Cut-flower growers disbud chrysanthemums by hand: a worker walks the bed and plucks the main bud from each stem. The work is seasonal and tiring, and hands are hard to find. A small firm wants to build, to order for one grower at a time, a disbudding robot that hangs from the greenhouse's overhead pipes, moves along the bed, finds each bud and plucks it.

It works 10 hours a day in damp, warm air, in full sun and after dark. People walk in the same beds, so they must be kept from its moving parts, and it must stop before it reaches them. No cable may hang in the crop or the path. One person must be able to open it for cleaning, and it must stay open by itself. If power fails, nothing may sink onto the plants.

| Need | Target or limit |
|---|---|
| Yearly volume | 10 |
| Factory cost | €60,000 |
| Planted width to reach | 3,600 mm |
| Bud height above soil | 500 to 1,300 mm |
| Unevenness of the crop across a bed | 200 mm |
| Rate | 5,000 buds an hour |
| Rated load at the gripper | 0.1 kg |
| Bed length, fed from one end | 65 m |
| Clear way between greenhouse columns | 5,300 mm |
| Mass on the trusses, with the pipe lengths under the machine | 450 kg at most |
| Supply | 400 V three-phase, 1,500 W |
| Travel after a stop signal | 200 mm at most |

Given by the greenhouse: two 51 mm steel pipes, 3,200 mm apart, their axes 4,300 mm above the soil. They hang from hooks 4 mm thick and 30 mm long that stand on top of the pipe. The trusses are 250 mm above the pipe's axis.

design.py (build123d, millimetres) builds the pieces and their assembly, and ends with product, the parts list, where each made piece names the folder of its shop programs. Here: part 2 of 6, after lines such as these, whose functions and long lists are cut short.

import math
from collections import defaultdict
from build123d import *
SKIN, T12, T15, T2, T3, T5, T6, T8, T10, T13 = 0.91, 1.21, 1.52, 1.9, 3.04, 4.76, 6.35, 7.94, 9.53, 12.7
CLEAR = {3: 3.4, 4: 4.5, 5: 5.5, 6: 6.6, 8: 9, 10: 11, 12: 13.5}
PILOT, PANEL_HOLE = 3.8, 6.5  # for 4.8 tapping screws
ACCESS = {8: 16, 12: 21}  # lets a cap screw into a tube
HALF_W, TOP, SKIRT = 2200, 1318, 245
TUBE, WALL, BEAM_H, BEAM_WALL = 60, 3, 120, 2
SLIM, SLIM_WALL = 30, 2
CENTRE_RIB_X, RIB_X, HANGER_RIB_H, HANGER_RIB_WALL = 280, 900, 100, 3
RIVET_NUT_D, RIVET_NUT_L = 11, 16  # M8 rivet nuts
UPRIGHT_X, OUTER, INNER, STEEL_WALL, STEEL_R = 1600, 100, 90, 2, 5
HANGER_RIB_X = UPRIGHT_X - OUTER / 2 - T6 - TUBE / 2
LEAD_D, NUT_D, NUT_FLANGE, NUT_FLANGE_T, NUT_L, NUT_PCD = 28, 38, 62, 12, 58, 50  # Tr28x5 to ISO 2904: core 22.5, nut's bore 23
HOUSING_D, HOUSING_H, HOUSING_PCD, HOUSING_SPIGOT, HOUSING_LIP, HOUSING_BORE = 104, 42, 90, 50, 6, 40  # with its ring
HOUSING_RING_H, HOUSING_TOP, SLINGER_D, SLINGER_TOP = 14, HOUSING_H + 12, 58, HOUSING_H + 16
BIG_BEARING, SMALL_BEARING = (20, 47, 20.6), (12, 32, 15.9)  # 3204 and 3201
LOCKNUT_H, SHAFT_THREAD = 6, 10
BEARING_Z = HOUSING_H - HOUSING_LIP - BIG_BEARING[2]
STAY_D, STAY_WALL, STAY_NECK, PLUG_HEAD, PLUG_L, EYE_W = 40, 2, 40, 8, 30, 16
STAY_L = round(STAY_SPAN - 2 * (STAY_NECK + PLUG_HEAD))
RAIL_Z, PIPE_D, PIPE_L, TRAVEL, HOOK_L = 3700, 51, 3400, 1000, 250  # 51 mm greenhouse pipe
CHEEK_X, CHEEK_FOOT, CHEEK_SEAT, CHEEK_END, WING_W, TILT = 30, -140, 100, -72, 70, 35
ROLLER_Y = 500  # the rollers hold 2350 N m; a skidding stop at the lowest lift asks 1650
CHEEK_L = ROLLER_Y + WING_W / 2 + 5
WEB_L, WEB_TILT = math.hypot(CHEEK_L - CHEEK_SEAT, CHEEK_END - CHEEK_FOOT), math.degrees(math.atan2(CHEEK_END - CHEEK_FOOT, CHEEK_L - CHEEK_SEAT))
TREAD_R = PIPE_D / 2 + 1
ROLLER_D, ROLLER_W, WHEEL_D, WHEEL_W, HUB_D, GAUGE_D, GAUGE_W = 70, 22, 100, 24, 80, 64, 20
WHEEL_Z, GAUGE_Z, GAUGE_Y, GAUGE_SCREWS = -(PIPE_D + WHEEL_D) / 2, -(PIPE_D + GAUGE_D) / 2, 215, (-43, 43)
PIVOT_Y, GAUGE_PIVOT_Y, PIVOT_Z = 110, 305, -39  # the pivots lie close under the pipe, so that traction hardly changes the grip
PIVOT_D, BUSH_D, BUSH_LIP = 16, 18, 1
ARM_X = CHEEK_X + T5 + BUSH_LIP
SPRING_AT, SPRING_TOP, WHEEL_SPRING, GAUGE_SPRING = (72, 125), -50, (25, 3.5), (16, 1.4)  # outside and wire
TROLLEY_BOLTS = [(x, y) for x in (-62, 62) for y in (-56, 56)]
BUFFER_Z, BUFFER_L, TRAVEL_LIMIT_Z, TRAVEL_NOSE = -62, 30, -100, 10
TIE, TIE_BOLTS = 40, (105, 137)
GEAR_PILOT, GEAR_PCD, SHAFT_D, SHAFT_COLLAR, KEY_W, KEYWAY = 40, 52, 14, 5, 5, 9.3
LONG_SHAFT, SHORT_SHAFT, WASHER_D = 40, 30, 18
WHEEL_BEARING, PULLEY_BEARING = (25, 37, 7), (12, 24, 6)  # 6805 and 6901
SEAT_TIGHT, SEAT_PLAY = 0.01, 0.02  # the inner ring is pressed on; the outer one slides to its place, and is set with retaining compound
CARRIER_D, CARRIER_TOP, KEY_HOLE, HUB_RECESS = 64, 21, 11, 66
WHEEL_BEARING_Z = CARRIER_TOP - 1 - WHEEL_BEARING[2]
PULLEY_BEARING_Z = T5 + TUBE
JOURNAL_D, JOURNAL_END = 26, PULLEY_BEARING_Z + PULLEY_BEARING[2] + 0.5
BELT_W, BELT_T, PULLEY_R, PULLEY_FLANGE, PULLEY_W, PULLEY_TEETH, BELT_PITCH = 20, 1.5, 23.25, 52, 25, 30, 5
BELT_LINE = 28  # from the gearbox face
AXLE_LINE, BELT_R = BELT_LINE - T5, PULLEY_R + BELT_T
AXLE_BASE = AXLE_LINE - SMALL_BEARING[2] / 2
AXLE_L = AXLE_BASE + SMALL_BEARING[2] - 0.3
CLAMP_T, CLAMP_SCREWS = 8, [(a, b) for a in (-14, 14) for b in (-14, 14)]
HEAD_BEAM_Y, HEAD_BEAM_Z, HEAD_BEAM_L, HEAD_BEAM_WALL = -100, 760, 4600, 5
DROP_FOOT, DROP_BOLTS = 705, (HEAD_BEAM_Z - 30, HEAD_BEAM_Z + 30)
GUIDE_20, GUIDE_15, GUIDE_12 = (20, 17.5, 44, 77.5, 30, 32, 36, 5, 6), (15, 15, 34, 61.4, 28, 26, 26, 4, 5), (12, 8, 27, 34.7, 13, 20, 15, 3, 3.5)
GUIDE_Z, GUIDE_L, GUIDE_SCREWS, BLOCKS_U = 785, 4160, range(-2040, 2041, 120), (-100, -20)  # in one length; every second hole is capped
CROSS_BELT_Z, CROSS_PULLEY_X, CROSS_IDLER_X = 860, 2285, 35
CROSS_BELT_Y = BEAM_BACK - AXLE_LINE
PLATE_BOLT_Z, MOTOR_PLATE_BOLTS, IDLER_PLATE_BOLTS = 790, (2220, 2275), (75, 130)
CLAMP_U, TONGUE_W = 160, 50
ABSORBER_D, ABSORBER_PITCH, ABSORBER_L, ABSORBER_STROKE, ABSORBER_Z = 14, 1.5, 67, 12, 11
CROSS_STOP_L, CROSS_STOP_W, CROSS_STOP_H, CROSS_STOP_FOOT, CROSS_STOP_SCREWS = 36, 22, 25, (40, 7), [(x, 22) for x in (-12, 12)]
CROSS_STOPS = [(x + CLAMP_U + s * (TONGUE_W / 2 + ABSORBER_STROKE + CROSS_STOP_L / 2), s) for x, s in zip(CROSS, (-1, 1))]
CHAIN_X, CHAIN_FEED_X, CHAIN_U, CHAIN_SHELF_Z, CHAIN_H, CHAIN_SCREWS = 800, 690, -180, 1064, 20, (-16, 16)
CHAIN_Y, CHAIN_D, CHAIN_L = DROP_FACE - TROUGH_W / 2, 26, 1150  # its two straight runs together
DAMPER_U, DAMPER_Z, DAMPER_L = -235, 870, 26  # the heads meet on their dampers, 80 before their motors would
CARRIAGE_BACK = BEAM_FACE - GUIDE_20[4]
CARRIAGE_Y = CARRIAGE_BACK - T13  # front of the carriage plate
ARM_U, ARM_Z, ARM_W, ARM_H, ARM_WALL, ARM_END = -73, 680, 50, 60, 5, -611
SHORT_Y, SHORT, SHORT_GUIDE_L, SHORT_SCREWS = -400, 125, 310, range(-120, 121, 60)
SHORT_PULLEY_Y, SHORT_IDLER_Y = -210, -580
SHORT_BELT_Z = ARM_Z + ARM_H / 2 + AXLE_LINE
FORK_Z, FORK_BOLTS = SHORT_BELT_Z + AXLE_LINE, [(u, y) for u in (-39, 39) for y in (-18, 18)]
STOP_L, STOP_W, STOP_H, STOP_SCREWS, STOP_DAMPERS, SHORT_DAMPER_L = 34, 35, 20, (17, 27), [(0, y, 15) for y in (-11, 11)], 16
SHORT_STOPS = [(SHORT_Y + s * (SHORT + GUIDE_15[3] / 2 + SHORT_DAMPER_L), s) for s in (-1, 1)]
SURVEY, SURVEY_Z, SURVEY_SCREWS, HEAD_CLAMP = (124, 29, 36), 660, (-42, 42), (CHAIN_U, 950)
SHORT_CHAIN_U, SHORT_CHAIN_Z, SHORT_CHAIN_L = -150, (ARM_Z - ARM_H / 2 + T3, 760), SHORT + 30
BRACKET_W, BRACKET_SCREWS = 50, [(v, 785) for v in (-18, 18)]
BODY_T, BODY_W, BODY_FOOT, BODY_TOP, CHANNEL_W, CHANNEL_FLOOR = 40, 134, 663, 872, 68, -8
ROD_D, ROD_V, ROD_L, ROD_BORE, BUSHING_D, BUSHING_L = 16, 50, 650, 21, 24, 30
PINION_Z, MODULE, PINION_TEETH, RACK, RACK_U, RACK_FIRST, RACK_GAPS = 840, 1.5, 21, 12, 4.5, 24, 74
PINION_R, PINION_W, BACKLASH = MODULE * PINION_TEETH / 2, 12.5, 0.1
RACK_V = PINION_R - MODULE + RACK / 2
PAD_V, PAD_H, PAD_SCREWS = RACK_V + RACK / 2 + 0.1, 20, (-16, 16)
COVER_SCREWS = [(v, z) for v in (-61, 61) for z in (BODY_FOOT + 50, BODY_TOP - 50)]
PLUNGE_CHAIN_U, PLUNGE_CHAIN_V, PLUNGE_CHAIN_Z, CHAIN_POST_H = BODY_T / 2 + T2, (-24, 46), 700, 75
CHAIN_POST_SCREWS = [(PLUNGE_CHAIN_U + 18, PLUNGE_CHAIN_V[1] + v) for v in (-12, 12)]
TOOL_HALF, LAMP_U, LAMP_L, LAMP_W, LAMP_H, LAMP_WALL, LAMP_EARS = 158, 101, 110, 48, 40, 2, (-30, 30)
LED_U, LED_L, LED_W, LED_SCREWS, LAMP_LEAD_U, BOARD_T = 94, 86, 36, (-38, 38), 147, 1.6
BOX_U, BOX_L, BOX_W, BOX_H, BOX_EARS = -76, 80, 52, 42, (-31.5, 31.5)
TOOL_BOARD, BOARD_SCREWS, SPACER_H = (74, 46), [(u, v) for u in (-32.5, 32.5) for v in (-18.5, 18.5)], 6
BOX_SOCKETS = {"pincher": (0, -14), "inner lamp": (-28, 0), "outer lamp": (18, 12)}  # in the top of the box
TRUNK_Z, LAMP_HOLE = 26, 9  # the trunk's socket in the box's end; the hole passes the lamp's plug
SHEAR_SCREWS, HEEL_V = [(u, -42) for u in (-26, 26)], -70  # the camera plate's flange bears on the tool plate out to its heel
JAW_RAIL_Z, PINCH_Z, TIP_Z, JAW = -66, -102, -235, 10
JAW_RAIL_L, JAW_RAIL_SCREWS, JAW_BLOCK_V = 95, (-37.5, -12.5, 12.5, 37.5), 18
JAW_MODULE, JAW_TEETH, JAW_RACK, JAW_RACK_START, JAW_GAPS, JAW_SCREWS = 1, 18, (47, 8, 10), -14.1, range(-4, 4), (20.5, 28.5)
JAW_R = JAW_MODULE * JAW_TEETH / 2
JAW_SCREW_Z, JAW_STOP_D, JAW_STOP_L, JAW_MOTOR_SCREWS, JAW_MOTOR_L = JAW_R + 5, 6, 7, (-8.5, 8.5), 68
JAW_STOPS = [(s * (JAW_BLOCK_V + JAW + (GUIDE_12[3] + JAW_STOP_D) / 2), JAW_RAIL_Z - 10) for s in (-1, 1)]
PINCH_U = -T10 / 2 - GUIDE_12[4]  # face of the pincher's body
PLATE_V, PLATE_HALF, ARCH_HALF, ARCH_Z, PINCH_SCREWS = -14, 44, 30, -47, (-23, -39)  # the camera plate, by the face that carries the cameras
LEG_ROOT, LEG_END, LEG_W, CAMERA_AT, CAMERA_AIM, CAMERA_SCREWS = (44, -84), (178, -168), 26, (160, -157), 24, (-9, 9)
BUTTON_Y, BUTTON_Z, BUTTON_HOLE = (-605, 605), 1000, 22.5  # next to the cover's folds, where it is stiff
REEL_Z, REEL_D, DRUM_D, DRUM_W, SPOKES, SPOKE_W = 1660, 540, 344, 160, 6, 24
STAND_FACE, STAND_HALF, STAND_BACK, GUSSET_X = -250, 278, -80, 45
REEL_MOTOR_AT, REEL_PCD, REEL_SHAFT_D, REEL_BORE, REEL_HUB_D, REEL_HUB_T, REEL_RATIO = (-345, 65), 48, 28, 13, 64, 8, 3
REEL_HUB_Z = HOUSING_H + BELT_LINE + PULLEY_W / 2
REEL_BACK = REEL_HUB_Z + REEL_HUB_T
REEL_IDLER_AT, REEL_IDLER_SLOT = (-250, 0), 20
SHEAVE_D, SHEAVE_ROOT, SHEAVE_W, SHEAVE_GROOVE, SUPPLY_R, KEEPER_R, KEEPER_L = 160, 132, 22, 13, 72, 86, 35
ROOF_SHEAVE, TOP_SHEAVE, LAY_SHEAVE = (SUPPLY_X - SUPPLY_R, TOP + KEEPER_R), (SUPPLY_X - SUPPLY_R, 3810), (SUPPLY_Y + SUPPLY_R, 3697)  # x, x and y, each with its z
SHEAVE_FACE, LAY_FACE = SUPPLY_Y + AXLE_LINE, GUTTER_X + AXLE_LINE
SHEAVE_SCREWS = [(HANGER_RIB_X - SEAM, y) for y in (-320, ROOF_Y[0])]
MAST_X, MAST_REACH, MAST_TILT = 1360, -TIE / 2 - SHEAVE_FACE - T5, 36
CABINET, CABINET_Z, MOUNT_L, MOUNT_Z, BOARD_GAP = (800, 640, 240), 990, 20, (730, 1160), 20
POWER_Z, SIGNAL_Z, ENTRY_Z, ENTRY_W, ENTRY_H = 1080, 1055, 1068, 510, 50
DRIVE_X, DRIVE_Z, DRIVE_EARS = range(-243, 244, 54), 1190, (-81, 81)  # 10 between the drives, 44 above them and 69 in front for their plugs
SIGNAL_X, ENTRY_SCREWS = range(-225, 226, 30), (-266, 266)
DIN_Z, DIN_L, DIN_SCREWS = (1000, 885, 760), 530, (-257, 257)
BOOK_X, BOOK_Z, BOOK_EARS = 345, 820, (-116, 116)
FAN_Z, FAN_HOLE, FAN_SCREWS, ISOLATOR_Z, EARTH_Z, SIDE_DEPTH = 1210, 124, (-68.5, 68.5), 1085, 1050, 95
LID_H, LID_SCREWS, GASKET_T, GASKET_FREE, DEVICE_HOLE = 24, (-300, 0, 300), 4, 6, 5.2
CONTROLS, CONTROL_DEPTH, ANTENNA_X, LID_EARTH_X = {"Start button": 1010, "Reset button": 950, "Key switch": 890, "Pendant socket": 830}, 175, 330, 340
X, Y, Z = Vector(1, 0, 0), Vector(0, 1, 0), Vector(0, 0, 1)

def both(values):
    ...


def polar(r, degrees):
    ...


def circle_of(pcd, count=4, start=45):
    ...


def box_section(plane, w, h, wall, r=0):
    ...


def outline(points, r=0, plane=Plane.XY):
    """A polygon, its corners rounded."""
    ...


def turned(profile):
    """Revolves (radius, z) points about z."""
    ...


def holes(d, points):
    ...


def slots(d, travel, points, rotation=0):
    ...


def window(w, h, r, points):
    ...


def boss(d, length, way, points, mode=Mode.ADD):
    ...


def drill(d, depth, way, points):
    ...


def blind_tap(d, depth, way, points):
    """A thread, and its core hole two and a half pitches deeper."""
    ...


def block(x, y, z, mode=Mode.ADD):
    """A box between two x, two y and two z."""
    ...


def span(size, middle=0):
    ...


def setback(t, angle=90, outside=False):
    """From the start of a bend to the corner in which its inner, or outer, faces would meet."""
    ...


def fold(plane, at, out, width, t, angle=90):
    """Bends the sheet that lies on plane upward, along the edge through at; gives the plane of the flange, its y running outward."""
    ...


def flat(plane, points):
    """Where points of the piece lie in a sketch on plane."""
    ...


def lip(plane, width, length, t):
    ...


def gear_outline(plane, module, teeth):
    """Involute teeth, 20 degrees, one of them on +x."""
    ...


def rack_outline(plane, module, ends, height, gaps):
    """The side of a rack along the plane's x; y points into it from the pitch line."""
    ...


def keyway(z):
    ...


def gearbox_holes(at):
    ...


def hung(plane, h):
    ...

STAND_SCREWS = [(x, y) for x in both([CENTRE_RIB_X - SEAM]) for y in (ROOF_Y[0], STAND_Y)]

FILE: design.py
def make_bearing_housing():
    """It ends with the bearing, so that a hook spanner reaches the locknut before the ring goes on."""
    seat, shoulder, r, low = BIG_BEARING[1] / 2 - 0.01, HOUSING_H - HOUSING_LIP, HOUSING_D / 2, HOUSING_RING_H
    with BuildPart() as housing:
        turned([(seat + 0.5, low), (r - 1, low), (r, low + 1), (r, HOUSING_H - 1), (r - 1, HOUSING_H), (HOUSING_SPIGOT / 2, HOUSING_H), (HOUSING_SPIGOT / 2, HOUSING_TOP - 0.5),
                (HOUSING_SPIGOT / 2 - 0.5, HOUSING_TOP), (HOUSING_BORE / 2, HOUSING_TOP), (HOUSING_BORE / 2, shoulder), (seat, shoulder), (seat, low + 0.5)])
        drill(CLEAR[6], HOUSING_H, Z, [(x, y, 0) for x, y in circle_of(HOUSING_PCD)])
    return housing.part


def make_housing_ring():
    """Its spigot holds the bearing's outer ring; its recess centres the motor."""
    seat, r, bore = BIG_BEARING[1] / 2, HOUSING_D / 2, HOUSING_BORE / 2
    with BuildPart() as ring:
        turned([(seat + 0.5, 0), (r - 1, 0), (r, 1), (r, HOUSING_RING_H - 1), (r - 1, HOUSING_RING_H), (seat - 0.1, HOUSING_RING_H), (seat - 0.1, BEARING_Z - 0.4), (seat - 0.4, BEARING_Z - 0.1),
                (bore, BEARING_Z - 0.1), (bore, 4), (seat, 4), (seat, 0.5)])
        drill(CLEAR[6], HOUSING_RING_H, Z, [(x, y, 0) for x, y in circle_of(HOUSING_PCD)])
    return ring.part


def make_slinger():
    """It lies between the screw's shoulder and the bearing, and roofs the housing's bore."""
    bore, foot, r = BIG_BEARING[0] / 2 + 0.05, HOUSING_H - HOUSING_LIP, SLINGER_D / 2
    with BuildPart() as slinger:
        turned([(bore + 0.4, foot), (LEAD_D / 2, foot), (LEAD_D / 2, HOUSING_TOP + 1), (r, HOUSING_TOP + 1), (r, SLINGER_TOP - 1), (r - 1, SLINGER_TOP), (bore, SLINGER_TOP), (bore, foot + 0.4)])
    return slinger.part


def make_stay_tube():
    with BuildPart() as tube:
        with BuildSketch():
            Circle(STAY_D / 2)
            holes(STAY_D - 2 * STAY_WALL, [(0, 0)])
        extrude(amount=STAY_L / 2, both=True)
        drill(4, STAY_WALL + 1, -X, [(STAY_D / 2, 0, 60 - STAY_L / 2)])  # vent and drain
    return tube.part


def make_stay_plug():
    spigot = STAY_D / 2 - STAY_WALL - 0.1
    with BuildPart() as plug:
        turned([(6, PLUG_HEAD - PLUG_L), (spigot - 1, PLUG_HEAD - PLUG_L), (spigot, PLUG_HEAD - PLUG_L + 1), (spigot, 0), (STAY_D / 2, 0), (STAY_D / 2, PLUG_HEAD - 3), (STAY_D / 2 - 3, PLUG_HEAD), (6, PLUG_HEAD)])
    return plug.part


def make_tie():
    with BuildPart() as tube:
        extrude(box_section(hung(Plane.YZ, TIE), TIE, TIE, SLIM_WALL), UPRIGHT_X - 60, both=True)
        drill(CLEAR[8], SLIM_WALL, -Z, [(x, 0, 0) for x in both([UPRIGHT_X - x for x in TIE_BOLTS])])
        drill(ACCESS[8], SLIM_WALL, Z, [(x, 0, -TIE) for x in both([UPRIGHT_X - x for x in TIE_BOLTS])])
    return tube.part


def make_sheave_arm():
    """It runs along y; both ends are cut upright."""
    length, reach = MAST_REACH / math.cos(math.radians(MAST_TILT)), MAST_REACH / 2
    with BuildPart() as arm:
        extrude(box_section(Plane.XZ, SLIM, SLIM, SLIM_WALL), length, both=True)
        for s in (-1, 1):
            across = Y.rotate(Axis.X, MAST_TILT) * s
            split(bisect_by=Plane(across * reach, z_dir=across), keep=Keep.BOTTOM)
    return arm.part


def make_sheave_head():
    """x is the product's -x and y the height, from the top sheave's axis; z = 0 is the face toward that sheave."""
    edge, lay = TOP_SHEAVE[0] - LAY_FACE - setback(T5, outside=True), LAY_SHEAVE[1] - TOP_SHEAVE[1]
    with BuildPart() as head:
        with BuildSketch():
            add(outline([(edge, lay - 25), (edge, lay + 25), (edge - 12, lay + 25), (22, 0), (10, KEEPER_R + 10), (-10, KEEPER_R + 10), (-34, -20), (-34, lay + 40), (10, lay - 25)]))
            holes(CLEAR[8], [(0, 0)])
            holes(CLEAR[6], [(0, KEEPER_R)])
        extrude(amount=T5)
        side = fold(Plane.XY, (edge, lay), (1, 0), 50, T5)
        axis = SUPPLY_R - AXLE_LINE
        with BuildSketch(side):
            corners = [(lay + 25, setback(T5, outside=True)), (lay + 25, axis + 20), (lay - KEEPER_R - 10, axis + 10), (lay - KEEPER_R - 10, axis - 10), (lay - 25, axis - 22), (lay - 25, setback(T5, outside=True))]
            add(outline(flat(side, [(0, y, z) for y, z in corners])))
            holes(CLEAR[8], flat(side, [(0, lay, axis)]))
            holes(CLEAR[6], flat(side, [(0, lay - KEEPER_R, axis)]))
        extrude(amount=T5, dir=side.z_dir)
    return head.part


# ---------------------------------------------------------------- trolleys

KNEE = (CHEEK_X * math.cos(math.radians(TILT)) - AXLE_LINE) / math.sin(math.radians(TILT))  # where cheek and wing would meet
ROLLER_R = (PIPE_D + ROLLER_D) / 2


def make_trolley_cheek():
    """x along the rail, y up from the pipe's axis, z outward from the inner face."""
    shoulder = KNEE - setback(T5, TILT, outside=True)
    to_axle = ROLLER_R - CHEEK_X * math.sin(math.radians(TILT)) - KNEE * math.cos(math.radians(TILT)) - setback(T5, TILT, outside=True)
    inner, outer = ROLLER_Y - WING_W / 2, ROLLER_Y + WING_W / 2
    half = [(CHEEK_SEAT, CHEEK_FOOT), (CHEEK_L, CHEEK_END), (CHEEK_L, shoulder - 8), (outer, shoulder - 8), (outer, shoulder), (inner, shoulder), (inner, shoulder - 8), (GAUGE_PIVOT_Y, shoulder - 8), (WHEEL_D / 2, 12)]
    with BuildPart() as cheek:
        with BuildSketch():
            add(outline(half + [(-x, y) for x, y in reversed(half)]))
            holes(WHEEL_D + 8, [(0, WHEEL_Z)])
            holes(GAUGE_D + 6, [(x, GAUGE_Z) for x in both([GAUGE_Y])])
            holes(BUSH_D, [(x, PIVOT_Z) for x in both([PIVOT_Y, GAUGE_PIVOT_Y])])
            for d, x, y in ((48, 140, -88), (48, 360, -55), (42, 425, -49)):  # lightening
                holes(d, [(-x, y), (x, y)])
        extrude(amount=T5)
        for x in both([ROLLER_Y]):
            with BuildSketch(wing := fold(Plane.XY, (x, shoulder), (0, 1), WING_W, T5, TILT)) as sketch:
                Rectangle(WING_W, to_axle + 22, align=(Align.CENTER, Align.MIN))
                fillet(sketch.vertices().group_by(Axis.Y)[-1], 20)
                holes(CLEAR[8], [(0, to_axle)])
            extrude(amount=T5, dir=wing.z_dir)
    return cheek.part


def make_trolley_base():
    x, y = SPRING_AT
    half = [(44, -CHEEK_SEAT), (80, -74), (80, 74), (x + 16, y + 16), (x - 16, y + 16), (44, CHEEK_SEAT)]
    with BuildPart() as plate:
        with BuildSketch():
            add(outline(half + [(-x, y) for x, y in reversed(half)], 8))
            holes(CLEAR[12], TROLLEY_BOLTS)
            holes(10, [(-x, y), (x, y)])
        extrude(amount=T8 / 2, both=True)
    return plate.part


def make_trolley_web():
    """It closes the two cheeks to a channel; its holes drain it."""
    with BuildPart() as web:
        with BuildSketch():
            Rectangle(2 * CHEEK_X, WEB_L - 10)
            with GridLocations(1, 60, 1, 7):
                Circle(20, mode=Mode.SUBTRACT)
        extrude(amount=T2)
    return web.part


def make_anti_drop_plate():
    with BuildPart() as plate:
        with BuildSketch():
            with Locations((0, -36)):
                RectangleRounded(92, 162, 10)
            holes(PIPE_D + 9, [(0, 0)])
            window(18, 50, 1, [(0, 35)])  # passes the pipe's hooks
            holes(8, [(0, BUFFER_Z)])
            holes(12, [(0, TRAVEL_LIMIT_Z)])
        extrude(amount=T5 / 2, both=True)
    return plate.part


def sprung_arm(pivot, tab_x, height, waist, cut_holes):
    """x along the rail and y up, from the wheel's axis at that height; z runs away from the cheek. The spring bears under its tab."""
    rise, tab_y = PIVOT_Z - height, SPRING_TOP - height - setback(T5)
    with BuildPart() as arm:
        with BuildSketch():
            add(outline([(-pivot, rise - 18), (-waist / 2, -waist), (waist / 2, -waist), (tab_x + 20, tab_y - 26), (tab_x + 20, tab_y), (tab_x - 20, tab_y), (tab_x - 20, tab_y - 8), (tab_x - 28, tab_y - 8),
                         (waist + 14, 12), (waist / 2, waist), (-waist / 2, waist), (-pivot, rise + 18)]))
            with Locations((-pivot, rise)):
                Circle(18)
            cut_holes()
            holes(PIVOT_D + 0.3, [(-pivot, rise)])
        extrude(amount=T5)
        with BuildSketch(tab := fold(Plane.XY, (tab_x, tab_y), (0, 1), 40, T5)) as sketch:
            Rectangle(40, 42, align=(Align.CENTER, Align.MIN))
            fillet(sketch.vertices().group_by(Axis.Y)[-1], 8)
            holes(12.5, flat(tab, [(tab_x, 0, SPRING_AT[0] - ARM_X)]))
        extrude(amount=T5, dir=tab.z_dir)
    return arm.part


def make_swing_arm():
    return sprung_arm(PIVOT_Y, SPRING_AT[1], WHEEL_Z, 36, lambda: gearbox_holes((0, 0)))


def encoder_holes():
    holes(GAUGE_D + 2, [(0, 0)])
    holes(4, [(x, 0) for x in GAUGE_SCREWS])


def make_encoder_arm():
    return sprung_arm(GAUGE_PIVOT_Y - GAUGE_Y, GAUGE_Y - SPRING_AT[1], GAUGE_Z, 42, encoder_holes)


PIN_L = 2 * ARM_X + 0.4


def make_pivot_pin():
    """z = 0 lies on the swing arm's inner face."""
    r = PIVOT_D / 2 - 0.03
    with BuildPart() as pin:
        turned([(0, -PIN_L), (r - 1, -PIN_L), (r, 1 - PIN_L), (r, T5), (11, T5), (11, T5 + 4), (0, T5 + 4)])
        blind_tap(5, 11, Z, [(0, 0, -PIN_L)])
    return pin.part


def make_axle():
    """Its foot is wider than the wheel's bore, so that a wheel can't leave its bearing."""
    r = SMALL_BEARING[0] / 2
    with BuildPart() as axle:
        turned([(0, 0), (15, 0), (15, 9.5), (14.5, 10), (8.5, 10), (8.5, AXLE_BASE), (r, AXLE_BASE), (r, AXLE_L - 0.5), (r - 0.5, AXLE_L), (0, AXLE_L)])
        blind_tap(8, 13, Z, [(0, 0, 0)])
        drill(5, AXLE_L, Z, [(0, 0, 0)])
    return axle.part


def wheel_bore(width, tight):
    """The seat of a 3201 bearing, in the middle of the wheel and open to +z."""
    r, floor = (SMALL_BEARING[1] - tight) / 2, -SMALL_BEARING[2] / 2
    return [(r + 0.6, width / 2), (r, width / 2 - 0.6), (r, floor), (13.5, floor), (13.5, -width / 2)]


def hollow_tread(d, width, inside):
    """Revolves a wheel whose tread is hollow, to suit the pipe; inside: the rest of its profile, from the +z side round."""
    w = width / 2 - 1.5
    rim = d / 2 + TREAD_R - math.sqrt(TREAD_R**2 - w**2)
    with BuildSketch(Plane.XZ) as section:
        with BuildLine():
            ThreePointArc((rim, -w), (d / 2, 0), (rim, w))
            Polyline((rim, w), (rim, width / 2), *inside, (rim, -width / 2), (rim, -w))
        make_face()
    revolve(section.sketch, Axis.Z)


def make_roller():
    with BuildPart() as roller:
        hollow_tread(ROLLER_D, ROLLER_W, wheel_bore(ROLLER_W, 0.1))
    return roller.part


def make_idler():
    r, w = PULLEY_FLANGE / 2, PULLEY_W / 2
    with BuildPart() as idler:
        turned([(r, -w), (r, 1.5 - w), (PULLEY_R, 1.5 - w), (PULLEY_R, w - 1.5), (r, w - 1.5), (r, w), *wheel_bore(PULLEY_W, 0.02)])
    return idler.part


def make_sheave():
    r, root, w, g = SHEAVE_D / 2, SHEAVE_ROOT / 2, SHEAVE_W / 2, SHEAVE_GROOVE / 2
    with BuildPart() as sheave:
        turned([(r, -w), (r, -g), (root, -g), (root, g), (r, g), (r, w), *wheel_bore(SHEAVE_W, 0.1)])
        drill(25, SHEAVE_W, Z, [(x, y, -w) for x, y in circle_of(84, 8)])
    return sheave.part


TYRE_Z = ARM_X + T5  # from the gearbox face to the pipe's axis


def make_wheel_hub():
    """z = 0 is the gearbox face. Its neck carries the wheel bearing; the gearbox's screws go in through its web."""
    near, far, r = TYRE_Z - WHEEL_W / 2, TYRE_Z + WHEEL_W / 2, HUB_D / 2
    seat, shoulder = (WHEEL_BEARING[0] + SEAT_TIGHT) / 2, WHEEL_BEARING_Z + WHEEL_BEARING[2]
    with BuildPart() as hub:
        turned([(SHAFT_D / 2, SHAFT_COLLAR), (seat - 1, SHAFT_COLLAR), (seat, SHAFT_COLLAR + 1), (seat, shoulder), (14, shoulder), (14, near), (r - 1, near), (r, near + 1), (r, far - 1), (r - 1, far),
                (HUB_RECESS / 2, far), (HUB_RECESS / 2, LONG_SHAFT + 0.5), (SHAFT_D / 2, LONG_SHAFT + 0.5)])
        keyway((0, LONG_SHAFT + 0.5))
        drill(KEY_HOLE, WHEEL_W, Z, [(x, y, near) for x, y in circle_of(GEAR_PCD)])
    return hub.part


def make_bearing_carrier():
    """z = 0 is the gearbox face. It lies on the swing arm, and its bearing centres it before the gearbox's screws are tightened."""
    seat, r = (WHEEL_BEARING[1] + SEAT_PLAY) / 2, CARRIER_D / 2
    with BuildPart() as carrier:
        turned([(seat, T5), (r, T5), (r, CARRIER_TOP - 0.5), (r - 0.5, CARRIER_TOP), (seat + 0.5, CARRIER_TOP), (seat, CARRIER_TOP - 0.5)])
        drill(CLEAR[5], CARRIER_TOP, Z, [(x, y, 0) for x, y in circle_of(GEAR_PCD)])
    return carrier.part


SPRING_L = SPRING_TOP - CHEEK_FOOT


def coil_spring(outside, wire):
    with BuildPart() as spring:
        boss(outside, SPRING_L, Z, [(0, 0, 0)])
        drill(outside - 2 * wire, SPRING_L, Z, [(0, 0, 0)])
    return spring.part


def make_wheel_spring():
    return coil_spring(*WHEEL_SPRING)


def make_encoder_spring():
    return coil_spring(*GAUGE_SPRING)


def make_end_washer():
    with BuildPart() as washer:
        with BuildSketch():
            Circle(WASHER_D / 2)
            holes(CLEAR[5], [(0, 0)])
        extrude(amount=T3)
    return washer.part


# ---------------------------------------------------------------- cross slides and carriages

def make_head_beam():
    face, wall = TUBE / 2, HEAD_BEAM_WALL
    with BuildPart() as beam:
        extrude(box_section(Plane.YZ, TUBE, BEAM_H, wall), HEAD_BEAM_L / 2, both=True)
        drill(5, wall, Y, [(x, -face, GUIDE_Z - HEAD_BEAM_Z) for x in GUIDE_SCREWS])
        drill(5, wall, -Z, [(x + dx, CROSS_STOP_W / 2 + dy - face, BEAM_H / 2) for x in both([x for x, _ in CROSS_STOPS]) for dx, dy in CROSS_STOP_SCREWS])
        drill(RIVET_NUT_D, wall, -Y, [(x, face, z - HEAD_BEAM_Z) for x in both([CENTRE_RIB_X, HANGER_RIB_X]) for z in DROP_BOLTS])
        drill(RIVET_NUT_D, wall, -Y, [(x, face, PLATE_BOLT_Z - HEAD_BEAM_Z) for x in both(MOTOR_PLATE_BOLTS + IDLER_PLATE_BOLTS)])
        drill(RIVET_NUT_D, wall, Y, [(x, -face, PLATE_BOLT_Z - HEAD_BEAM_Z) for x in both(MOTOR_PLATE_BOLTS)])
    return beam.part


def make_cross_motor_plate():
    x, drop = CROSS_PULLEY_X, PLATE_BOLT_Z - CROSS_BELT_Z
    with BuildPart() as plate:
        with BuildSketch():
            add(outline([(-85, drop - 20), (15, drop - 20), (35, -35), (35, 35), (-35, 35), (-85, drop + 30)], 8))
            gearbox_holes((0, 0))
            holes(CLEAR[8], [(bolt - x, drop) for bolt in MOTOR_PLATE_BOLTS])
        extrude(amount=T5 / 2, both=True)
    return plate.part


def make_bearing_plate():
    """It stands on the beam's front face, across from the motor plate; its bearing centres it before the belt is tensioned."""
    x, drop = CROSS_PULLEY_X, PLATE_BOLT_Z - CROSS_BELT_Z
    with BuildPart() as plate:
        with BuildSketch():
            add(outline([(-78, drop - 12), (4, drop - 12), (20, -10), (20, 20), (-20, 20), (-26, drop + 24), (-78, drop + 10)], 8))
            holes(PULLEY_BEARING[1] + SEAT_PLAY, [(0, 0)])
            holes(CLEAR[8], [(bolt - x, drop) for bolt in MOTOR_PLATE_BOLTS])
        extrude(amount=T6 / 2, both=True)
    return plate.part


def make_pulley_journal():
    """z = 0 is the gearbox face. Its spigot sits in the pulley's bore, and one screw draws both against the shaft's collar."""
    start, face, r = SHORT_SHAFT + 1, BELT_LINE + PULLEY_W / 2, JOURNAL_D / 2
    spigot, seat = (SHAFT_D - SEAT_PLAY) / 2, (PULLEY_BEARING[0] + SEAT_TIGHT) / 2
    with BuildPart() as journal:
        turned([(0, start), (spigot - 0.5, start), (spigot, start + 0.5), (spigot, face), (r, face), (r, face + 3), (7.5, face + 6), (7.5, PULLEY_BEARING_Z),
                (seat, PULLEY_BEARING_Z), (seat, JOURNAL_END - 0.5), (seat - 0.5, JOURNAL_END), (0, JOURNAL_END)])
        drill(CLEAR[5], JOURNAL_END, Z, [(0, 0, 0)])
    return journal.part


def make_idler_plate():
    x, drop = CROSS_IDLER_X, PLATE_BOLT_Z - CROSS_BELT_Z
    with BuildPart() as plate:
        with BuildSketch():
            add(outline([(-20, 20), (-20, -30), (15, drop - 20), (120, drop - 20), (120, drop + 25), (20, 20)], 8))
            holes(CLEAR[8], [(0, 0)])
            slots(CLEAR[8], 12, [(bolt - x, drop) for bolt in IDLER_PLATE_BOLTS])  # belt tension
        extrude(amount=T8 / 2, both=True)
    return plate.part


def make_cross_stop():
    """The origin lies on the beam, under the middle of the shock absorber's thread."""
    length, (width, foot) = span(CROSS_STOP_L), CROSS_STOP_FOOT
    with BuildPart() as stop:
        block(length, span(CROSS_STOP_W), (0, CROSS_STOP_H))
        block(length, (CROSS_STOP_W / 2, width - CROSS_STOP_W / 2), (0, foot))
        drill(ABSORBER_D, CROSS_STOP_L, X, [(length[0], 0, ABSORBER_Z)])
        drill(CLEAR[5], foot, Z, [(x, y, 0) for x, y in CROSS_STOP_SCREWS])
    return stop.part


def make_end_stop():
    with BuildPart() as stop:
        block((0, STOP_L), span(STOP_W), (0, STOP_H))
        drill(CLEAR[5], STOP_H, Z, [(x, 0, 0) for x in STOP_SCREWS])
        blind_tap(4, 8, X, STOP_DAMPERS)
    return stop.part


BLOCK_SCREWS = [(u + du / 2, GUIDE_Z + dz / 2) for u in BLOCKS_U for du in both(GUIDE_20[6:7]) for dz in both(GUIDE_20[5:6])]
BELT_ARM_Z = CROSS_BELT_Z - BELT_R  # its top


def make_carriage_plate():
    """x is u, y the height. Its wing backs the belt arm, and its post carries the energy chain."""
    tail, wing, top = ARM_Z - ARM_H / 2 - 8, CLAMP_U + TONGUE_W / 2 + 4, CHAIN_SHELF_Z + 8
    with BuildPart() as plate:
        with BuildSketch():
            add(outline([(-132, tail), (-14, tail), (18, 750), (18, 800), (wing, 816), (wing, 846), (-110, 846), (CHAIN_U + 26, 900), (CHAIN_U + 26, top), (CHAIN_U - 26, top),
                         (CHAIN_U - 26, DAMPER_Z + 30), (DAMPER_U, DAMPER_Z + 18), (DAMPER_U, DAMPER_Z - 18), (-132, 750)], 6))
            holes(CLEAR[5], BLOCK_SCREWS)
            holes(CLEAR[4], [(ARM_U + u, SURVEY_Z) for u in SURVEY_SCREWS])
            holes(5, [HEAD_CLAMP])
            slots(24, 50, [(CHAIN_U, 1015)], 90)
            holes(50, [(CHAIN_U + 12, 848)])
        extrude(amount=T13 / 2, both=True)
        blind_tap(6, 10, X, [(DAMPER_U, DAMPER_Z, 0)])
    return plate.part


def make_belt_arm():
    """x is u; y runs back from the carriage plate."""
    line, left, right = CROSS_BELT_Y - CARRIAGE_BACK, CLAMP_U - TONGUE_W / 2, CLAMP_U + TONGUE_W / 2
    with BuildPart() as arm:
        with BuildSketch():
            add(outline([(-90, 0), (right, 0), (right, line + 20), (left, line + 20), (left, 27), (-20, 27), (-90, 8)], 3))
            holes(4, [(CLAMP_U + u, line + y) for u, y in CLAMP_SCREWS])
        extrude(amount=T10 / 2, both=True)
    return arm.part


def make_chain_shelf():
    line = CHAIN_Y - CARRIAGE_BACK
    with BuildPart() as shelf:
        with BuildSketch():
            add(outline([(-25, 0), (25, 0), (25, line + 22), (-25, line + 22)], 2))
            holes(PILOT, [(u, line) for u in CHAIN_SCREWS])
        extrude(amount=T5 / 2, both=True)
    return shelf.part


def make_arm_shelf():
    """x is u; y = 0 is the middle of the short slide. The short chain and its leads lie on it."""
    root, rim = ARM_U - ARM_W / 2, SHORT_CHAIN_U - 72
    with BuildPart() as shelf:
        with BuildSketch():
            add(outline([(root, -70), (root, SHORT + 20), (rim, SHORT + 20), (rim, -70)], 4))
            holes(PILOT, [(SHORT_CHAIN_U, v) for v in CHAIN_SCREWS])
            window(22, 60, 8, [(u, v) for u in (SHORT_CHAIN_U - 32, SHORT_CHAIN_U + 30) for v in (25, 100)])
        extrude(amount=T3 / 2, both=True)
    return shelf.part


def angle_bracket(width, base, leg, t):
    """Its base lies on z = 0 and runs along +y; the outside of its leg lies in y = 0."""
    back = setback(t, outside=True)
    block(span(width), (back, base), (0, t))
    lip(fold(Plane.XY, (0, back), (0, -1), width, t), width, leg - back, t)


def make_chain_bracket():
    """It reaches from the plunge body over the short belt."""
    reach, floor = -BODY_T / 2 - SHORT_CHAIN_U, SHORT_CHAIN_Z[1] - T3
    with BuildPart() as bracket:
        angle_bracket(BRACKET_W, reach + 22, 38, T3)
        drill(PILOT, T3, Z, [(x, reach, 0) for x in CHAIN_SCREWS])
        drill(CLEAR[4], T3, Y, [(v, 0, z - floor) for v, z in BRACKET_SCREWS])
    return bracket.part


def make_chain_post():
    """It stands on the tool plate."""
    with BuildPart() as post:
        angle_bracket(44, 32, CHAIN_POST_H + 25, T3)
        drill(CLEAR[4], T3, Z, [(v - PLUNGE_CHAIN_V[1], u - PLUNGE_CHAIN_U + T3, 0) for u, v in CHAIN_POST_SCREWS])
        drill(PILOT, T3, Y, [(0, 0, CHAIN_POST_H + z) for z in CHAIN_SCREWS])
    return post.part


def make_motor_fork():
    """y runs forward from the carriage plate."""
    line = CARRIAGE_Y - SHORT_PULLEY_Y
    with BuildPart() as fork:
        with BuildSketch():
            add(outline([(-47, 0), (47, 0), (47, line + 28), (29, line + 28), (29, 9), (-29, 9), (-29, line + 28), (-47, line + 28)], 3))
            holes(5, [(u, line + y) for u, y in FORK_BOLTS])
        extrude(amount=T8 / 2, both=True)
    return fork.part


def make_short_motor_plate():
    with BuildPart() as plate:
        with BuildSketch():
            RectangleRounded(96, 62, 6)
            gearbox_holes((0, 0))
            slots(CLEAR[5], 6, FORK_BOLTS, 90)  # belt tension
        extrude(amount=T5 / 2, both=True)
    return plate.part

def make_carriage_arm():
    """y = 0 is the middle of the short slide. Both sides are tapped, so one arm serves both heads."""
    side, top = ARM_W / 2, ARM_H / 2
    with BuildPart() as arm:
        extrude(box_section(Plane.XZ.offset(SHORT_Y - CARRIAGE_Y), ARM_W, ARM_H, ARM_WALL), CARRIAGE_Y - ARM_END)
        for s in (-1, 1):
            drill(4, ARM_WALL, X * -s, [(s * side, y, 0) for y in SHORT_SCREWS])
            drill(5, ARM_WALL, X * -s, [(s * side, y + way * d - SHORT_Y, 0) for y, way in SHORT_STOPS for d in STOP_SCREWS])
        drill(CLEAR[8], ARM_WALL, -Z, [(0, SHORT_IDLER_Y - SHORT_Y, top)])
        drill(ACCESS[8], ARM_WALL, Z, [(0, SHORT_IDLER_Y - SHORT_Y, -top)])
    return arm.part


SPACER_L = -BODY_T / 2 - ARM_U - BELT_R


def make_belt_spacer():
    with BuildPart() as spacer:
        block(span(40), span(40), (0, SPACER_L))
        drill(CLEAR[4], SPACER_L, Z, [(a, b, 0) for a, b in CLAMP_SCREWS])
    return spacer.part


# ---------------------------------------------------------------- plunge axes: x is u, y is v

BODY_SCREWS = [(v / 2, ARM_Z + z / 2) for v in both(GUIDE_15[6:7]) for z in both(GUIDE_15[5:6])]
PAD_SCREW_V = (PAD_V + CHANNEL_W / 2) / 2
BODY_H = BODY_TOP - BODY_FOOT


def make_plunge_body():
    inboard, floor = -BODY_T / 2, CHANNEL_FLOOR + BODY_T / 2
    at = lambda points: [(inboard, v, z - BODY_FOOT) for v, z in points]
    with BuildPart() as body:
        block(span(BODY_T), span(BODY_W), (0, BODY_H))
        block((CHANNEL_FLOOR, BODY_T / 2), span(CHANNEL_W), (0, BODY_H), Mode.SUBTRACT)
        drill(ROD_BORE, BODY_H, Z, [(0, v, 0) for v in both([ROD_V])])
        drill(BUSHING_D, BUSHING_L, Z, [(0, v, z) for v in both([ROD_V]) for z in (0, BODY_H - BUSHING_L)])
        drill(GEAR_PILOT + 0.05, floor, X, at([(0, PINION_Z)]))
        drill(CLEAR[5], floor, X, at([(v, PINION_Z + z) for v, z in circle_of(GEAR_PCD)]))
        drill(CLEAR[4], floor, X, at(BODY_SCREWS))
        drill(4, floor, X, at([(v, SHORT_BELT_Z + z) for v, z in CLAMP_SCREWS]))
        drill(4, floor, X, at([(PAD_SCREW_V, PINION_Z + z) for z in PAD_SCREWS] + BRACKET_SCREWS))
        blind_tap(4, 8, -X, [(BODY_T / 2, v, z - BODY_FOOT) for v, z in COVER_SCREWS])
    return body.part


def make_plunge_cover():
    with BuildPart() as cover:
        with BuildSketch():
            RectangleRounded(BODY_W, BODY_H, 3)
            holes(CLEAR[4], [(v, z - BODY_FOOT - BODY_H / 2) for v, z in COVER_SCREWS])
            holes(PILOT, [(PLUNGE_CHAIN_V[0], PLUNGE_CHAIN_Z + z - BODY_FOOT - BODY_H / 2) for z in CHAIN_SCREWS])
        extrude(amount=T2 / 2, both=True)
    return cover.part


def make_rack_pad():
    with BuildPart() as pad:
        block((0, PAD_H), (PAD_V - PAD_SCREW_V, PAD_SCREW_V - PAD_V), span(48))
        drill(CLEAR[4], PAD_H, X, [(0, 0, z) for z in PAD_SCREWS])
    return pad.part


def make_plunge_rack():
    """Its pitch line runs along z through the origin; the teeth point to -y."""
    with BuildPart() as rack:
        gaps = [ROD_L - RACK_FIRST - k * math.pi * MODULE for k in range(RACK_GAPS)]
        extrude(rack_outline(Plane((0, 0, 0), Z, -X), MODULE, (0, ROD_L), RACK, gaps), RACK / 2, both=True)
        blind_tap(5, 12, Z, [(0, RACK / 2 - MODULE, 0)])
        blind_tap(5, 12, -Z, [(0, RACK / 2 - MODULE, ROD_L)])
    return rack.part


def make_plunge_pinion():
    """z = 0 is the gearbox face."""
    end = SHORT_SHAFT + 0.5
    with BuildPart() as pinion:
        extrude(gear_outline(Plane.XY.offset(end - PINION_W), MODULE, PINION_TEETH), PINION_W, dir=Z)
        boss(25, end - PINION_W - SHAFT_COLLAR, Z, [(0, 0, SHAFT_COLLAR)])
        drill(SHAFT_D, end, Z, [(0, 0, 0)])
        keyway((0, end))
    return pinion.part


def rod_holes():
    holes(CLEAR[6], [(0, v) for v in both([ROD_V])])
    holes(CLEAR[5], [(RACK_U, RACK_V)])


def make_top_plate():
    with BuildPart() as plate:
        with BuildSketch():
            RectangleRounded(32, 2 * ROD_V + 24, 10)
            rod_holes()
        extrude(amount=T8 / 2, both=True)
    return plate.part


def make_tool_plate():
    half, ear = [(PLATE_HALF, HEEL_V), (PLATE_HALF, -38), (TOOL_HALF, -38), (TOOL_HALF, 38)], PLUNGE_CHAIN_V[1] + 24
    with BuildPart() as plate:
        with BuildSketch():
            add(outline([*half, (70, 38), (54, ear), (-12, ear), (-40, 38), *[(-u, v) for u, v in reversed(half)]], 6))
            rod_holes()
            holes(CLEAR[4], SHEAR_SCREWS)
            holes(4, CHAIN_POST_SCREWS)
            holes(LAMP_HOLE, [(u, 0) for u in both([LAMP_LEAD_U])])
            holes(3, [(u, v) for u in both([LAMP_U]) for v in LAMP_EARS] + [(u, 0) for u in both([LED_U + d for d in LED_SCREWS])])
            holes(3, [(BOX_U, v) for v in BOX_EARS] + [(BOX_U + u, v) for u, v in BOARD_SCREWS])
        extrude(amount=T6 / 2, both=True)
    return plate.part


# ---------------------------------------------------------------- tools

def cup(length, width, height, r, ears):
    """Open toward z = 0, with an ear on each long side."""
    extrude(outline([(x / 2, y / 2) for x, y in ((-length, -width), (length, -width), (length, width), (-length, width))], r), height, dir=Z)
    block(span(12), span(2 * ears[1] + 9), (0, 2.5))
    length, width = length - 2 * LAMP_WALL, width - 2 * LAMP_WALL
    extrude(outline([(x / 2, y / 2) for x, y in ((-length, -width), (length, -width), (length, width), (-length, width))], r - LAMP_WALL), height - LAMP_WALL, dir=Z, mode=Mode.SUBTRACT)
    drill(CLEAR[3], 2.5, Z, [(0, v, 0) for v in ears])


def make_lamp_diffuser():
    with BuildPart() as diffuser:
        cup(LAMP_L, LAMP_W, LAMP_H, 6, LAMP_EARS)
        fillet(diffuser.faces().sort_by(Axis.Z)[-1].edges(), 2)
    return diffuser.part


def make_tool_box():
    with BuildPart() as box:
        cup(BOX_L, BOX_W, BOX_H, 4, BOX_EARS)
        fillet(box.faces().sort_by(Axis.Z)[-1].edges(), 1.5)
        drill(8.5, LAMP_WALL, -Z, [(u, v, BOX_H) for u, v in BOX_SOCKETS.values()])
        drill(12.5, LAMP_WALL, -X, [(BOX_L / 2, 0, TRUNK_Z)])
    return box.part


def make_led_board():
    with BuildPart() as board:
        with BuildSketch():
            Rectangle(LED_L, LED_W)
            holes(3.2, [(u, 0) for u in LED_SCREWS])
        extrude(amount=BOARD_T)
    return board.part


def make_tool_board():
    with BuildPart() as board:
        with BuildSketch():
            Rectangle(*TOOL_BOARD)
            holes(3.2, BOARD_SCREWS)
        extrude(amount=BOARD_T)
    return board.part


def camera_screws(s):
    return [(s * (CAMERA_AT[0] + u), CAMERA_AT[1] + z) for u, z in (polar(d, CAMERA_AIM) for d in CAMERA_SCREWS)]


def make_camera_plate():
    """x is u, y the height; z = 0 is the face that carries the cameras. Its two nylon screws let go at about 80 N, before a leg bends."""
    neck, flange = -T6 - setback(T5, outside=True), PLATE_V - HEEL_V - setback(T5, outside=True)
    half = [(PLATE_HALF, neck), (PLATE_HALF, ARCH_Z - 3), (LEG_ROOT[0] + LEG_W / 2, ARCH_Z - 16), (LEG_ROOT[0] + LEG_W / 2, LEG_ROOT[1]), (ARCH_HALF, LEG_ROOT[1]), (ARCH_HALF, ARCH_Z - 4), (ARCH_HALF - 4, ARCH_Z)]
    with BuildPart() as plate:
        with BuildSketch():
            add(outline([(-u, z) for u, z in half] + half[::-1]))
            for s in (-1, 1):
                middle = (s * (LEG_ROOT[0] + LEG_END[0]) / 2, (LEG_ROOT[1] + LEG_END[1]) / 2)
                SlotCenterPoint(middle, (s * LEG_END[0], LEG_END[1]), LEG_W)
                with Locations((s * CAMERA_AT[0], CAMERA_AT[1])):
                    Circle(19)
            holes(CLEAR[3], camera_screws(1) + camera_screws(-1))
            holes(CLEAR[4], [(PINCH_U - T8 / 2, z) for z in PINCH_SCREWS])
        extrude(amount=T5)
        with BuildSketch(top := fold(Plane.XY, (0, neck), (0, 1), 2 * PLATE_HALF, T5)) as sketch:
            Rectangle(2 * PLATE_HALF, flange, align=(Align.CENTER, Align.MIN))
            window(2 * ROD_D, 2 * (SHEAR_SCREWS[0][1] - HEEL_V) + 10, 5, [(0, flange)])  # clears the rod's screw
            fillet(sketch.vertices().group_by(Axis.Y)[-1], 5)
            holes(4, flat(top, [(u, 0, PLATE_V - v) for u, v in SHEAR_SCREWS]))
        extrude(amount=T5, dir=top.z_dir)
    return plate.part


def make_pincher_body():
    """x is v, y the height; z = 0 carries the rail, and the motor lies behind. A side edge of its upper part is screwed to the camera plate."""
    reach, high, low = JAW_STOPS[1][0] + 6, JAW_RAIL_Z + 10, JAW_STOPS[1][1] - 6
    with BuildPart() as body:
        with BuildSketch():
            add(outline([(PLATE_V, PINCH_SCREWS[0] + 8), (PLATE_V, high), (-reach, high), (-reach, low), (-16, low), (-16, PINCH_Z - 15), (16, PINCH_Z - 15), (16, low), (reach, low), (reach, high),
                         (20, high), (8, PINCH_SCREWS[0] + 8)], 2))
            holes(7.5, [(0, PINCH_Z)])
            holes(CLEAR[3], [(v, PINCH_Z) for v in JAW_MOTOR_SCREWS])
            holes(3, [(v, JAW_RAIL_Z) for v in JAW_RAIL_SCREWS] + JAW_STOPS)
        extrude(amount=-T8)
        blind_tap(4, 10, X, [(PLATE_V, z, -T8 / 2) for z in PINCH_SCREWS])
    return body.part


def make_jaw_rack():
    """Its pitch line runs along x through the origin, which meets the pinion when the jaws are shut; the teeth point to -y."""
    length, thick, height = JAW_RACK
    with BuildPart() as rack:
        gaps = [k * math.pi * JAW_MODULE for k in JAW_GAPS]
        extrude(rack_outline(Plane.XY, JAW_MODULE, (JAW_RACK_START, JAW_RACK_START + length), height, gaps), thick, dir=Z)
        drill(3, thick, Z, [(u, JAW_SCREW_Z - JAW_R, 0) for u in JAW_SCREWS])
    return rack.part


JAW_SHAFT_D, JAW_FLAT, JAW_PLAY, JAW_PINION_W = 5, 2, 0.04, 7.4


def d_section(d, flat_at):
    with BuildSketch() as section:
        Circle(d / 2)
        with Locations((flat_at + d / 2, 0)):
            Rectangle(d, d, mode=Mode.SUBTRACT)
    return section.sketch


def make_jaw_pinion():
    with BuildPart() as pinion:
        extrude(gear_outline(Plane.XY, JAW_MODULE, JAW_TEETH), JAW_PINION_W, dir=Z)
        extrude(d_section(JAW_SHAFT_D + JAW_PLAY, JAW_FLAT + JAW_PLAY / 2), JAW_PINION_W, mode=Mode.SUBTRACT)
    return pinion.part


FINGER_SCREWS = [(JAW_BLOCK_V + v / 2, JAW_RAIL_Z + z / 2) for v in both(GUIDE_12[6:7]) for z in both(GUIDE_12[5:6])]


def make_finger():
    """x = 0 is the pad, y the height. It bows round the end of the other jaw's rack."""
    top, waist = JAW_RAIL_Z + GUIDE_12[2] / 2 + 1, PINCH_Z - 22
    with BuildPart() as finger:
        with BuildSketch():
            add(outline([(5, top), (5, top - 29), (16, top - 31), (16, waist), (5, TIP_Z + 28), (0, TIP_Z + 20), (0, TIP_Z), (6, TIP_Z), (12, TIP_Z + 26), (33, waist + 4), (33, top)], 1))
            holes(CLEAR[3], FINGER_SCREWS + [(v, PINCH_Z + z) for v in JAW_SCREWS for z in both([JAW_SCREW_Z])])
        extrude(amount=T10 / 2, both=True)
    return finger.part


def make_jaw_stop():
    with BuildPart() as stop:
        boss(JAW_STOP_D, JAW_STOP_L, Z, [(0, 0, 0)])
        drill(CLEAR[3], JAW_STOP_L, Z, [(0, 0, 0)])
    return stop.part


# ---------------------------------------------------------------- reel

def make_reel_flange():
    with BuildSketch() as windows:
        Circle(DRUM_D / 2 - 12)
        holes(90, [(0, 0)])
        with PolarLocations(0, SPOKES // 2, 90, 180):
            Rectangle(DRUM_D, SPOKE_W, mode=Mode.SUBTRACT)
        fillet(windows.vertices(), 8)
    with BuildPart() as flange:
        with BuildSketch():
            Circle(REEL_D / 2)
            add(windows.sketch, mode=Mode.SUBTRACT)
            holes(REEL_SHAFT_D + 0.5, [(0, 0)])
            holes(CLEAR[5], circle_of(REEL_PCD, SPOKES, 90))
        extrude(amount=T5)
    return flange.part


DRUM_SEAM, DRUM_HOLE = 0.2, 20  # degrees left for the seam weld; the cable's way in, opposite the seam


def make_reel_drum():
    with BuildPart() as drum:
        with BuildSketch(Plane.XZ.rotated((0, 0, DRUM_SEAM / 2))), Locations((DRUM_D / 2 - T2 / 2, DRUM_W / 2)):
            Rectangle(T2, DRUM_W)
        revolve(axis=Axis.Z, revolution_arc=360 - DRUM_SEAM)
        drill(DRUM_HOLE, 10, X, [(-DRUM_D / 2, 0, DRUM_W / 2)])
    return drum.part


REEL_TAIL, REEL_TAIL_D = -12, 18


def make_reel_shaft():
    thread, end, seat, hub, r = BEARING_Z - SHAFT_THREAD, REEL_BACK + 8, BIG_BEARING[0] / 2, REEL_HUB_D / 2, REEL_SHAFT_D / 2
    with BuildPart() as shaft:
        turned([(REEL_BORE / 2, REEL_TAIL), (REEL_TAIL_D / 2 - 0.5, REEL_TAIL), (REEL_TAIL_D / 2, REEL_TAIL + 0.5), (REEL_TAIL_D / 2, thread), (seat, thread + 1),
                (seat, BEARING_Z), (9.2, BEARING_Z), (9.2, BEARING_Z + 2), (seat, BEARING_Z + 2), (seat, HOUSING_H - HOUSING_LIP), (r, HOUSING_H - HOUSING_LIP), (r, REEL_HUB_Z),
                (hub, REEL_HUB_Z), (hub, REEL_BACK), (r, REEL_BACK), (r, end - 0.5), (r - 0.5, end), (REEL_BORE / 2, end)])
        drill(CLEAR[5], REEL_HUB_T, Z, [(x, y, REEL_HUB_Z) for x, y in circle_of(REEL_PCD, SPOKES, 90)])
    return shaft.part


def make_reel_stand():
    """x is the product's -x, y the height from the reel's axis; z = 0 is the front face."""
    foot = TOP + SKIN - REEL_Z + setback(T5, outside=True)
    motor = (-REEL_MOTOR_AT[0], REEL_MOTOR_AT[1])
    with BuildPart() as stand:
        with BuildSketch() as sketch:
            add(outline([(-STAND_HALF, foot), (STAND_HALF, foot), (STAND_HALF, foot + 30), (255, -180), (290, -50), (motor[0] + 36, motor[1] - 26), (motor[0] + 36, motor[1] + 36),
                         (motor[0] - 45, motor[1] + 36), (215, 40), (180, -140), (66, -140), (66, 66), (-66, 66), (-66, -140), (-220, -170), (-STAND_HALF, foot + 30)]))
            fillet(sketch.vertices().filter_by(lambda v: v.Y > foot + 1), 15)
            holes(HOUSING_SPIGOT + 0.5, [(0, 0)])
            holes(CLEAR[6], circle_of(HOUSING_PCD))
            gearbox_holes(motor)
            slots(CLEAR[8], REEL_IDLER_SLOT, [(-REEL_IDLER_AT[0], REEL_IDLER_AT[1])], 90)  # belt tension
        extrude(amount=T5)
        with BuildSketch(base := fold(Plane.XY, (0, foot), (0, -1), 2 * STAND_HALF, T5)) as sketch:
            Rectangle(2 * STAND_HALF, STAND_BACK - STAND_FACE - setback(T5, outside=True), align=(Align.CENTER, Align.MIN))
            fillet(sketch.vertices().group_by(Axis.Y)[-1], 8)
            holes(PANEL_HOLE, flat(base, [(x, 0, y - STAND_FACE) for x, y in STAND_SCREWS]))
            window(160, 100, 15, [(x, 85) for x in both([155])])
        extrude(amount=T5, dir=base.z_dir)
    return stand.part


def make_nut_ring():
    with BuildPart() as ring:
        with BuildSketch():
            Circle(HOUSING_D / 2)
            holes(66, [(0, 0)])
            holes(6, circle_of(HOUSING_PCD))
        extrude(amount=T8)
    return ring.part


def make_sheave_stand():
    """x is the product's -x from the sheave's axis, y the height from it; z = 0 is the face toward the sheave."""
    back = setback(T5, outside=True)
    foot, middle = TOP + SKIN - ROOF_SHEAVE[1] + back, ROOF_SHEAVE[0] - SHEAVE_SCREWS[0][0]
    with BuildPart() as stand:
        with BuildSketch() as sketch:
            add(outline([(middle - 30, foot), (middle + 30, foot), (middle + 30, foot + 10), (22, -22), (22, 22), (-22, 22), (middle - 30, foot + 30)]))
            fillet(sketch.vertices().filter_by(lambda v: v.Y > foot + 15), 12)
            holes(CLEAR[8], [(0, 0)])
        extrude(amount=T5)
        with BuildSketch(base := fold(Plane.XY, (middle, foot), (0, -1), 60, T5)) as sketch:
            Rectangle(60, SHEAVE_SCREWS[1][1] + 18 - SHEAVE_FACE - back, align=(Align.CENTER, Align.MIN))
            fillet(sketch.vertices().group_by(Axis.Y)[-1], 8)
            holes(PANEL_HOLE, flat(base, [(middle, 0, y - SHEAVE_FACE) for _, y in SHEAVE_SCREWS]))
        extrude(amount=T5, dir=base.z_dir)
    return stand.part


def make_reel_gusset():
    reach, rise = STAND_BACK - STAND_FACE - T5 - 10, REEL_Z - HOUSING_D / 2 - TOP - 20
    with BuildPart() as gusset:
        extrude(outline([(12, 0), (reach, 0), (reach, 12), (12, rise), (0, rise), (0, 12)]), T5 / 2, both=True)
    return gusset.part


# ---------------------------------------------------------------- cabinet: x is the product's -x, y the height, z toward the lid

def tray(width, height, depth):
    """A pan of four flanges that meet corner to corner."""
    back = setback(T15, outside=True)
    block(span(width - 2 * back), span(height - 2 * back), (0, T15))
    for out, reach, length in (((1, 0), width, height), ((-1, 0), width, height), ((0, 1), height, width), ((0, -1), height, width)):
        side = fold(Plane.XY, (out[0] * (reach / 2 - back), out[1] * (reach / 2 - back)), out, length - 2 * back - 3, T15)
        narrow, wide = length / 2 - back - 1.5, length / 2 - T15 - 0.3
        extrude(outline([(-narrow, 0), (narrow, 0), (wide, 4), (wide, depth - back), (-wide, depth - back), (-wide, 4)], plane=side), T15, dir=side.z_dir)


MOUNTS = [(x, z - CABINET_Z) for x in both([CENTRE_RIB_X]) for z in MOUNT_Z]
LID_Z = CABINET[2] + GASKET_T + T15  # the lid's outer face
LID_SCREW_Z = CABINET[2] - 10


def make_cabinet():
    """Its corner seams are closed with sealant."""
    width, height, depth = CABINET
    with BuildPart() as box:
        tray(width, height, depth)
        drill(CLEAR[8], T15, Z, [(x, y, 0) for x, y in MOUNTS])
        drill(PILOT, T15, Z, [(x, ENTRY_Z - CABINET_Z, 0) for x in ENTRY_SCREWS])
        with BuildSketch(), Locations((0, ENTRY_Z - CABINET_Z)):
            RectangleRounded(ENTRY_W, ENTRY_H, 6)
        extrude(amount=T15, mode=Mode.SUBTRACT)
        for s in (-1, 1):
            block(span(2 * T15, s * width / 2), span(FAN_HOLE, FAN_Z - CABINET_Z), span(FAN_HOLE, SIDE_DEPTH), Mode.SUBTRACT)
            drill(PILOT, T15, X * -s, [(s * width / 2, FAN_Z - CABINET_Z + y, SIDE_DEPTH) for y in FAN_SCREWS])
            drill(PILOT, T15, Y * -s, [(x, s * height / 2, LID_SCREW_Z) for x in LID_SCREWS])
        drill(BUTTON_HOLE, T15, X, [(-width / 2, ISOLATOR_Z - CABINET_Z, SIDE_DEPTH)] + [(-width / 2, z - CABINET_Z, CONTROL_DEPTH) for z in CONTROLS.values()])
        drill(12.5, T15, -Y, [(ANTENNA_X, height / 2, CONTROL_DEPTH)])
        drill(CLEAR[5], T15, -X, [(width / 2, EARTH_Z - CABINET_Z, SIDE_DEPTH)])
    return box.part


LID_PLAY = 0.3


def make_cabinet_lid():
    width, height = (size + 2 * (T15 + LID_PLAY) for size in CABINET[:2])
    with BuildPart() as lid:
        tray(width, height, LID_H)
        for s in (-1, 1):
            drill(DEVICE_HOLE, T15, Y * -s, [(x, s * height / 2, LID_Z - LID_SCREW_Z) for x in LID_SCREWS])
        drill(CLEAR[5], T15, Z, [(LID_EARTH_X, CABINET_Z - EARTH_Z, 0)])  # earth stud, left bare of paint
    return lid.part


DRIVE_SCREWS = [(x, DRIVE_Z + z) for x in DRIVE_X for z in DRIVE_EARS]
BOOK_SCREWS = [(x, BOOK_Z + z) for x in both([BOOK_X]) for z in BOOK_EARS]
RAIL_SCREWS = [(x, z) for x in DIN_SCREWS for z in DIN_Z]


def make_mounting_plate():
    with BuildPart() as plate:
        with BuildSketch():
            RectangleRounded(CABINET[0] - 20, CABINET[1] - 16, 6)
            holes(CLEAR[8], MOUNTS)
            holes(PILOT, [(x, z - CABINET_Z) for x, z in DRIVE_SCREWS + BOOK_SCREWS + RAIL_SCREWS])
            window(ENTRY_W - 30, 80, 10, [(0, (high + low) / 2 - CABINET_Z) for high, low in zip(DIN_Z, DIN_Z[1:])])
            window(ENTRY_W + 50, ENTRY_H + 10, 10, [(0, ENTRY_Z - CABINET_Z)])
        extrude(amount=T3 / 2, both=True)
    return plate.part


# ---------------------------------------------------------------- bought parts

HEADS = {3: (5.5, 2.5), 4: (7, 3), 5: (8.5, 4), 6: (10, 5), 8: (13, 6), 10: (16, 8), 12: (18, 10)}  # ISO 4762: head, key
FLATS = {5: 8, 6: 10, 8: 13, 10: 16, 12: 18, 16: 24}


def hexagon(flats, z, mode=Mode.ADD):
    extrude(outline(circle_of(flats / math.cos(math.pi / 6), 6, 0), plane=Plane.XY.offset(z[0])), z[1] - z[0], dir=Z, mode=mode)


def shank(d, length):
    return [(0, -length), (d / 2 - 0.5, -length), (d / 2, 0.5 - length), (d / 2, 0)]


def cap_screw(d, length):
    head, key = HEADS[d]
    with BuildPart() as screw:
        turned([*shank(d, length), (head / 2, 0), (head / 2, 0.9 * d), (0.45 * head, d), (0, d)])
        hexagon(key, (0.45 * d, d), Mode.SUBTRACT)
    return screw.part


def tapping_screw(length):
    with BuildPart() as screw:
        turned([(0, -length), (0.5, -length), (2.4, 3.8 - length), (2.4, 0), (4.55, 0), (4.55, 2.3), (3, 4), (0, 4)])
    return screw.part


def shoulder_screw():
    with BuildPart() as screw:
        turned([(0, -16), (4, -16), (4, 0), (4.98, 0), (4.98, 16), (8, 16), (8, 23), (0, 23)])
        hexagon(5, (19, 23), Mode.SUBTRACT)
    return screw.part
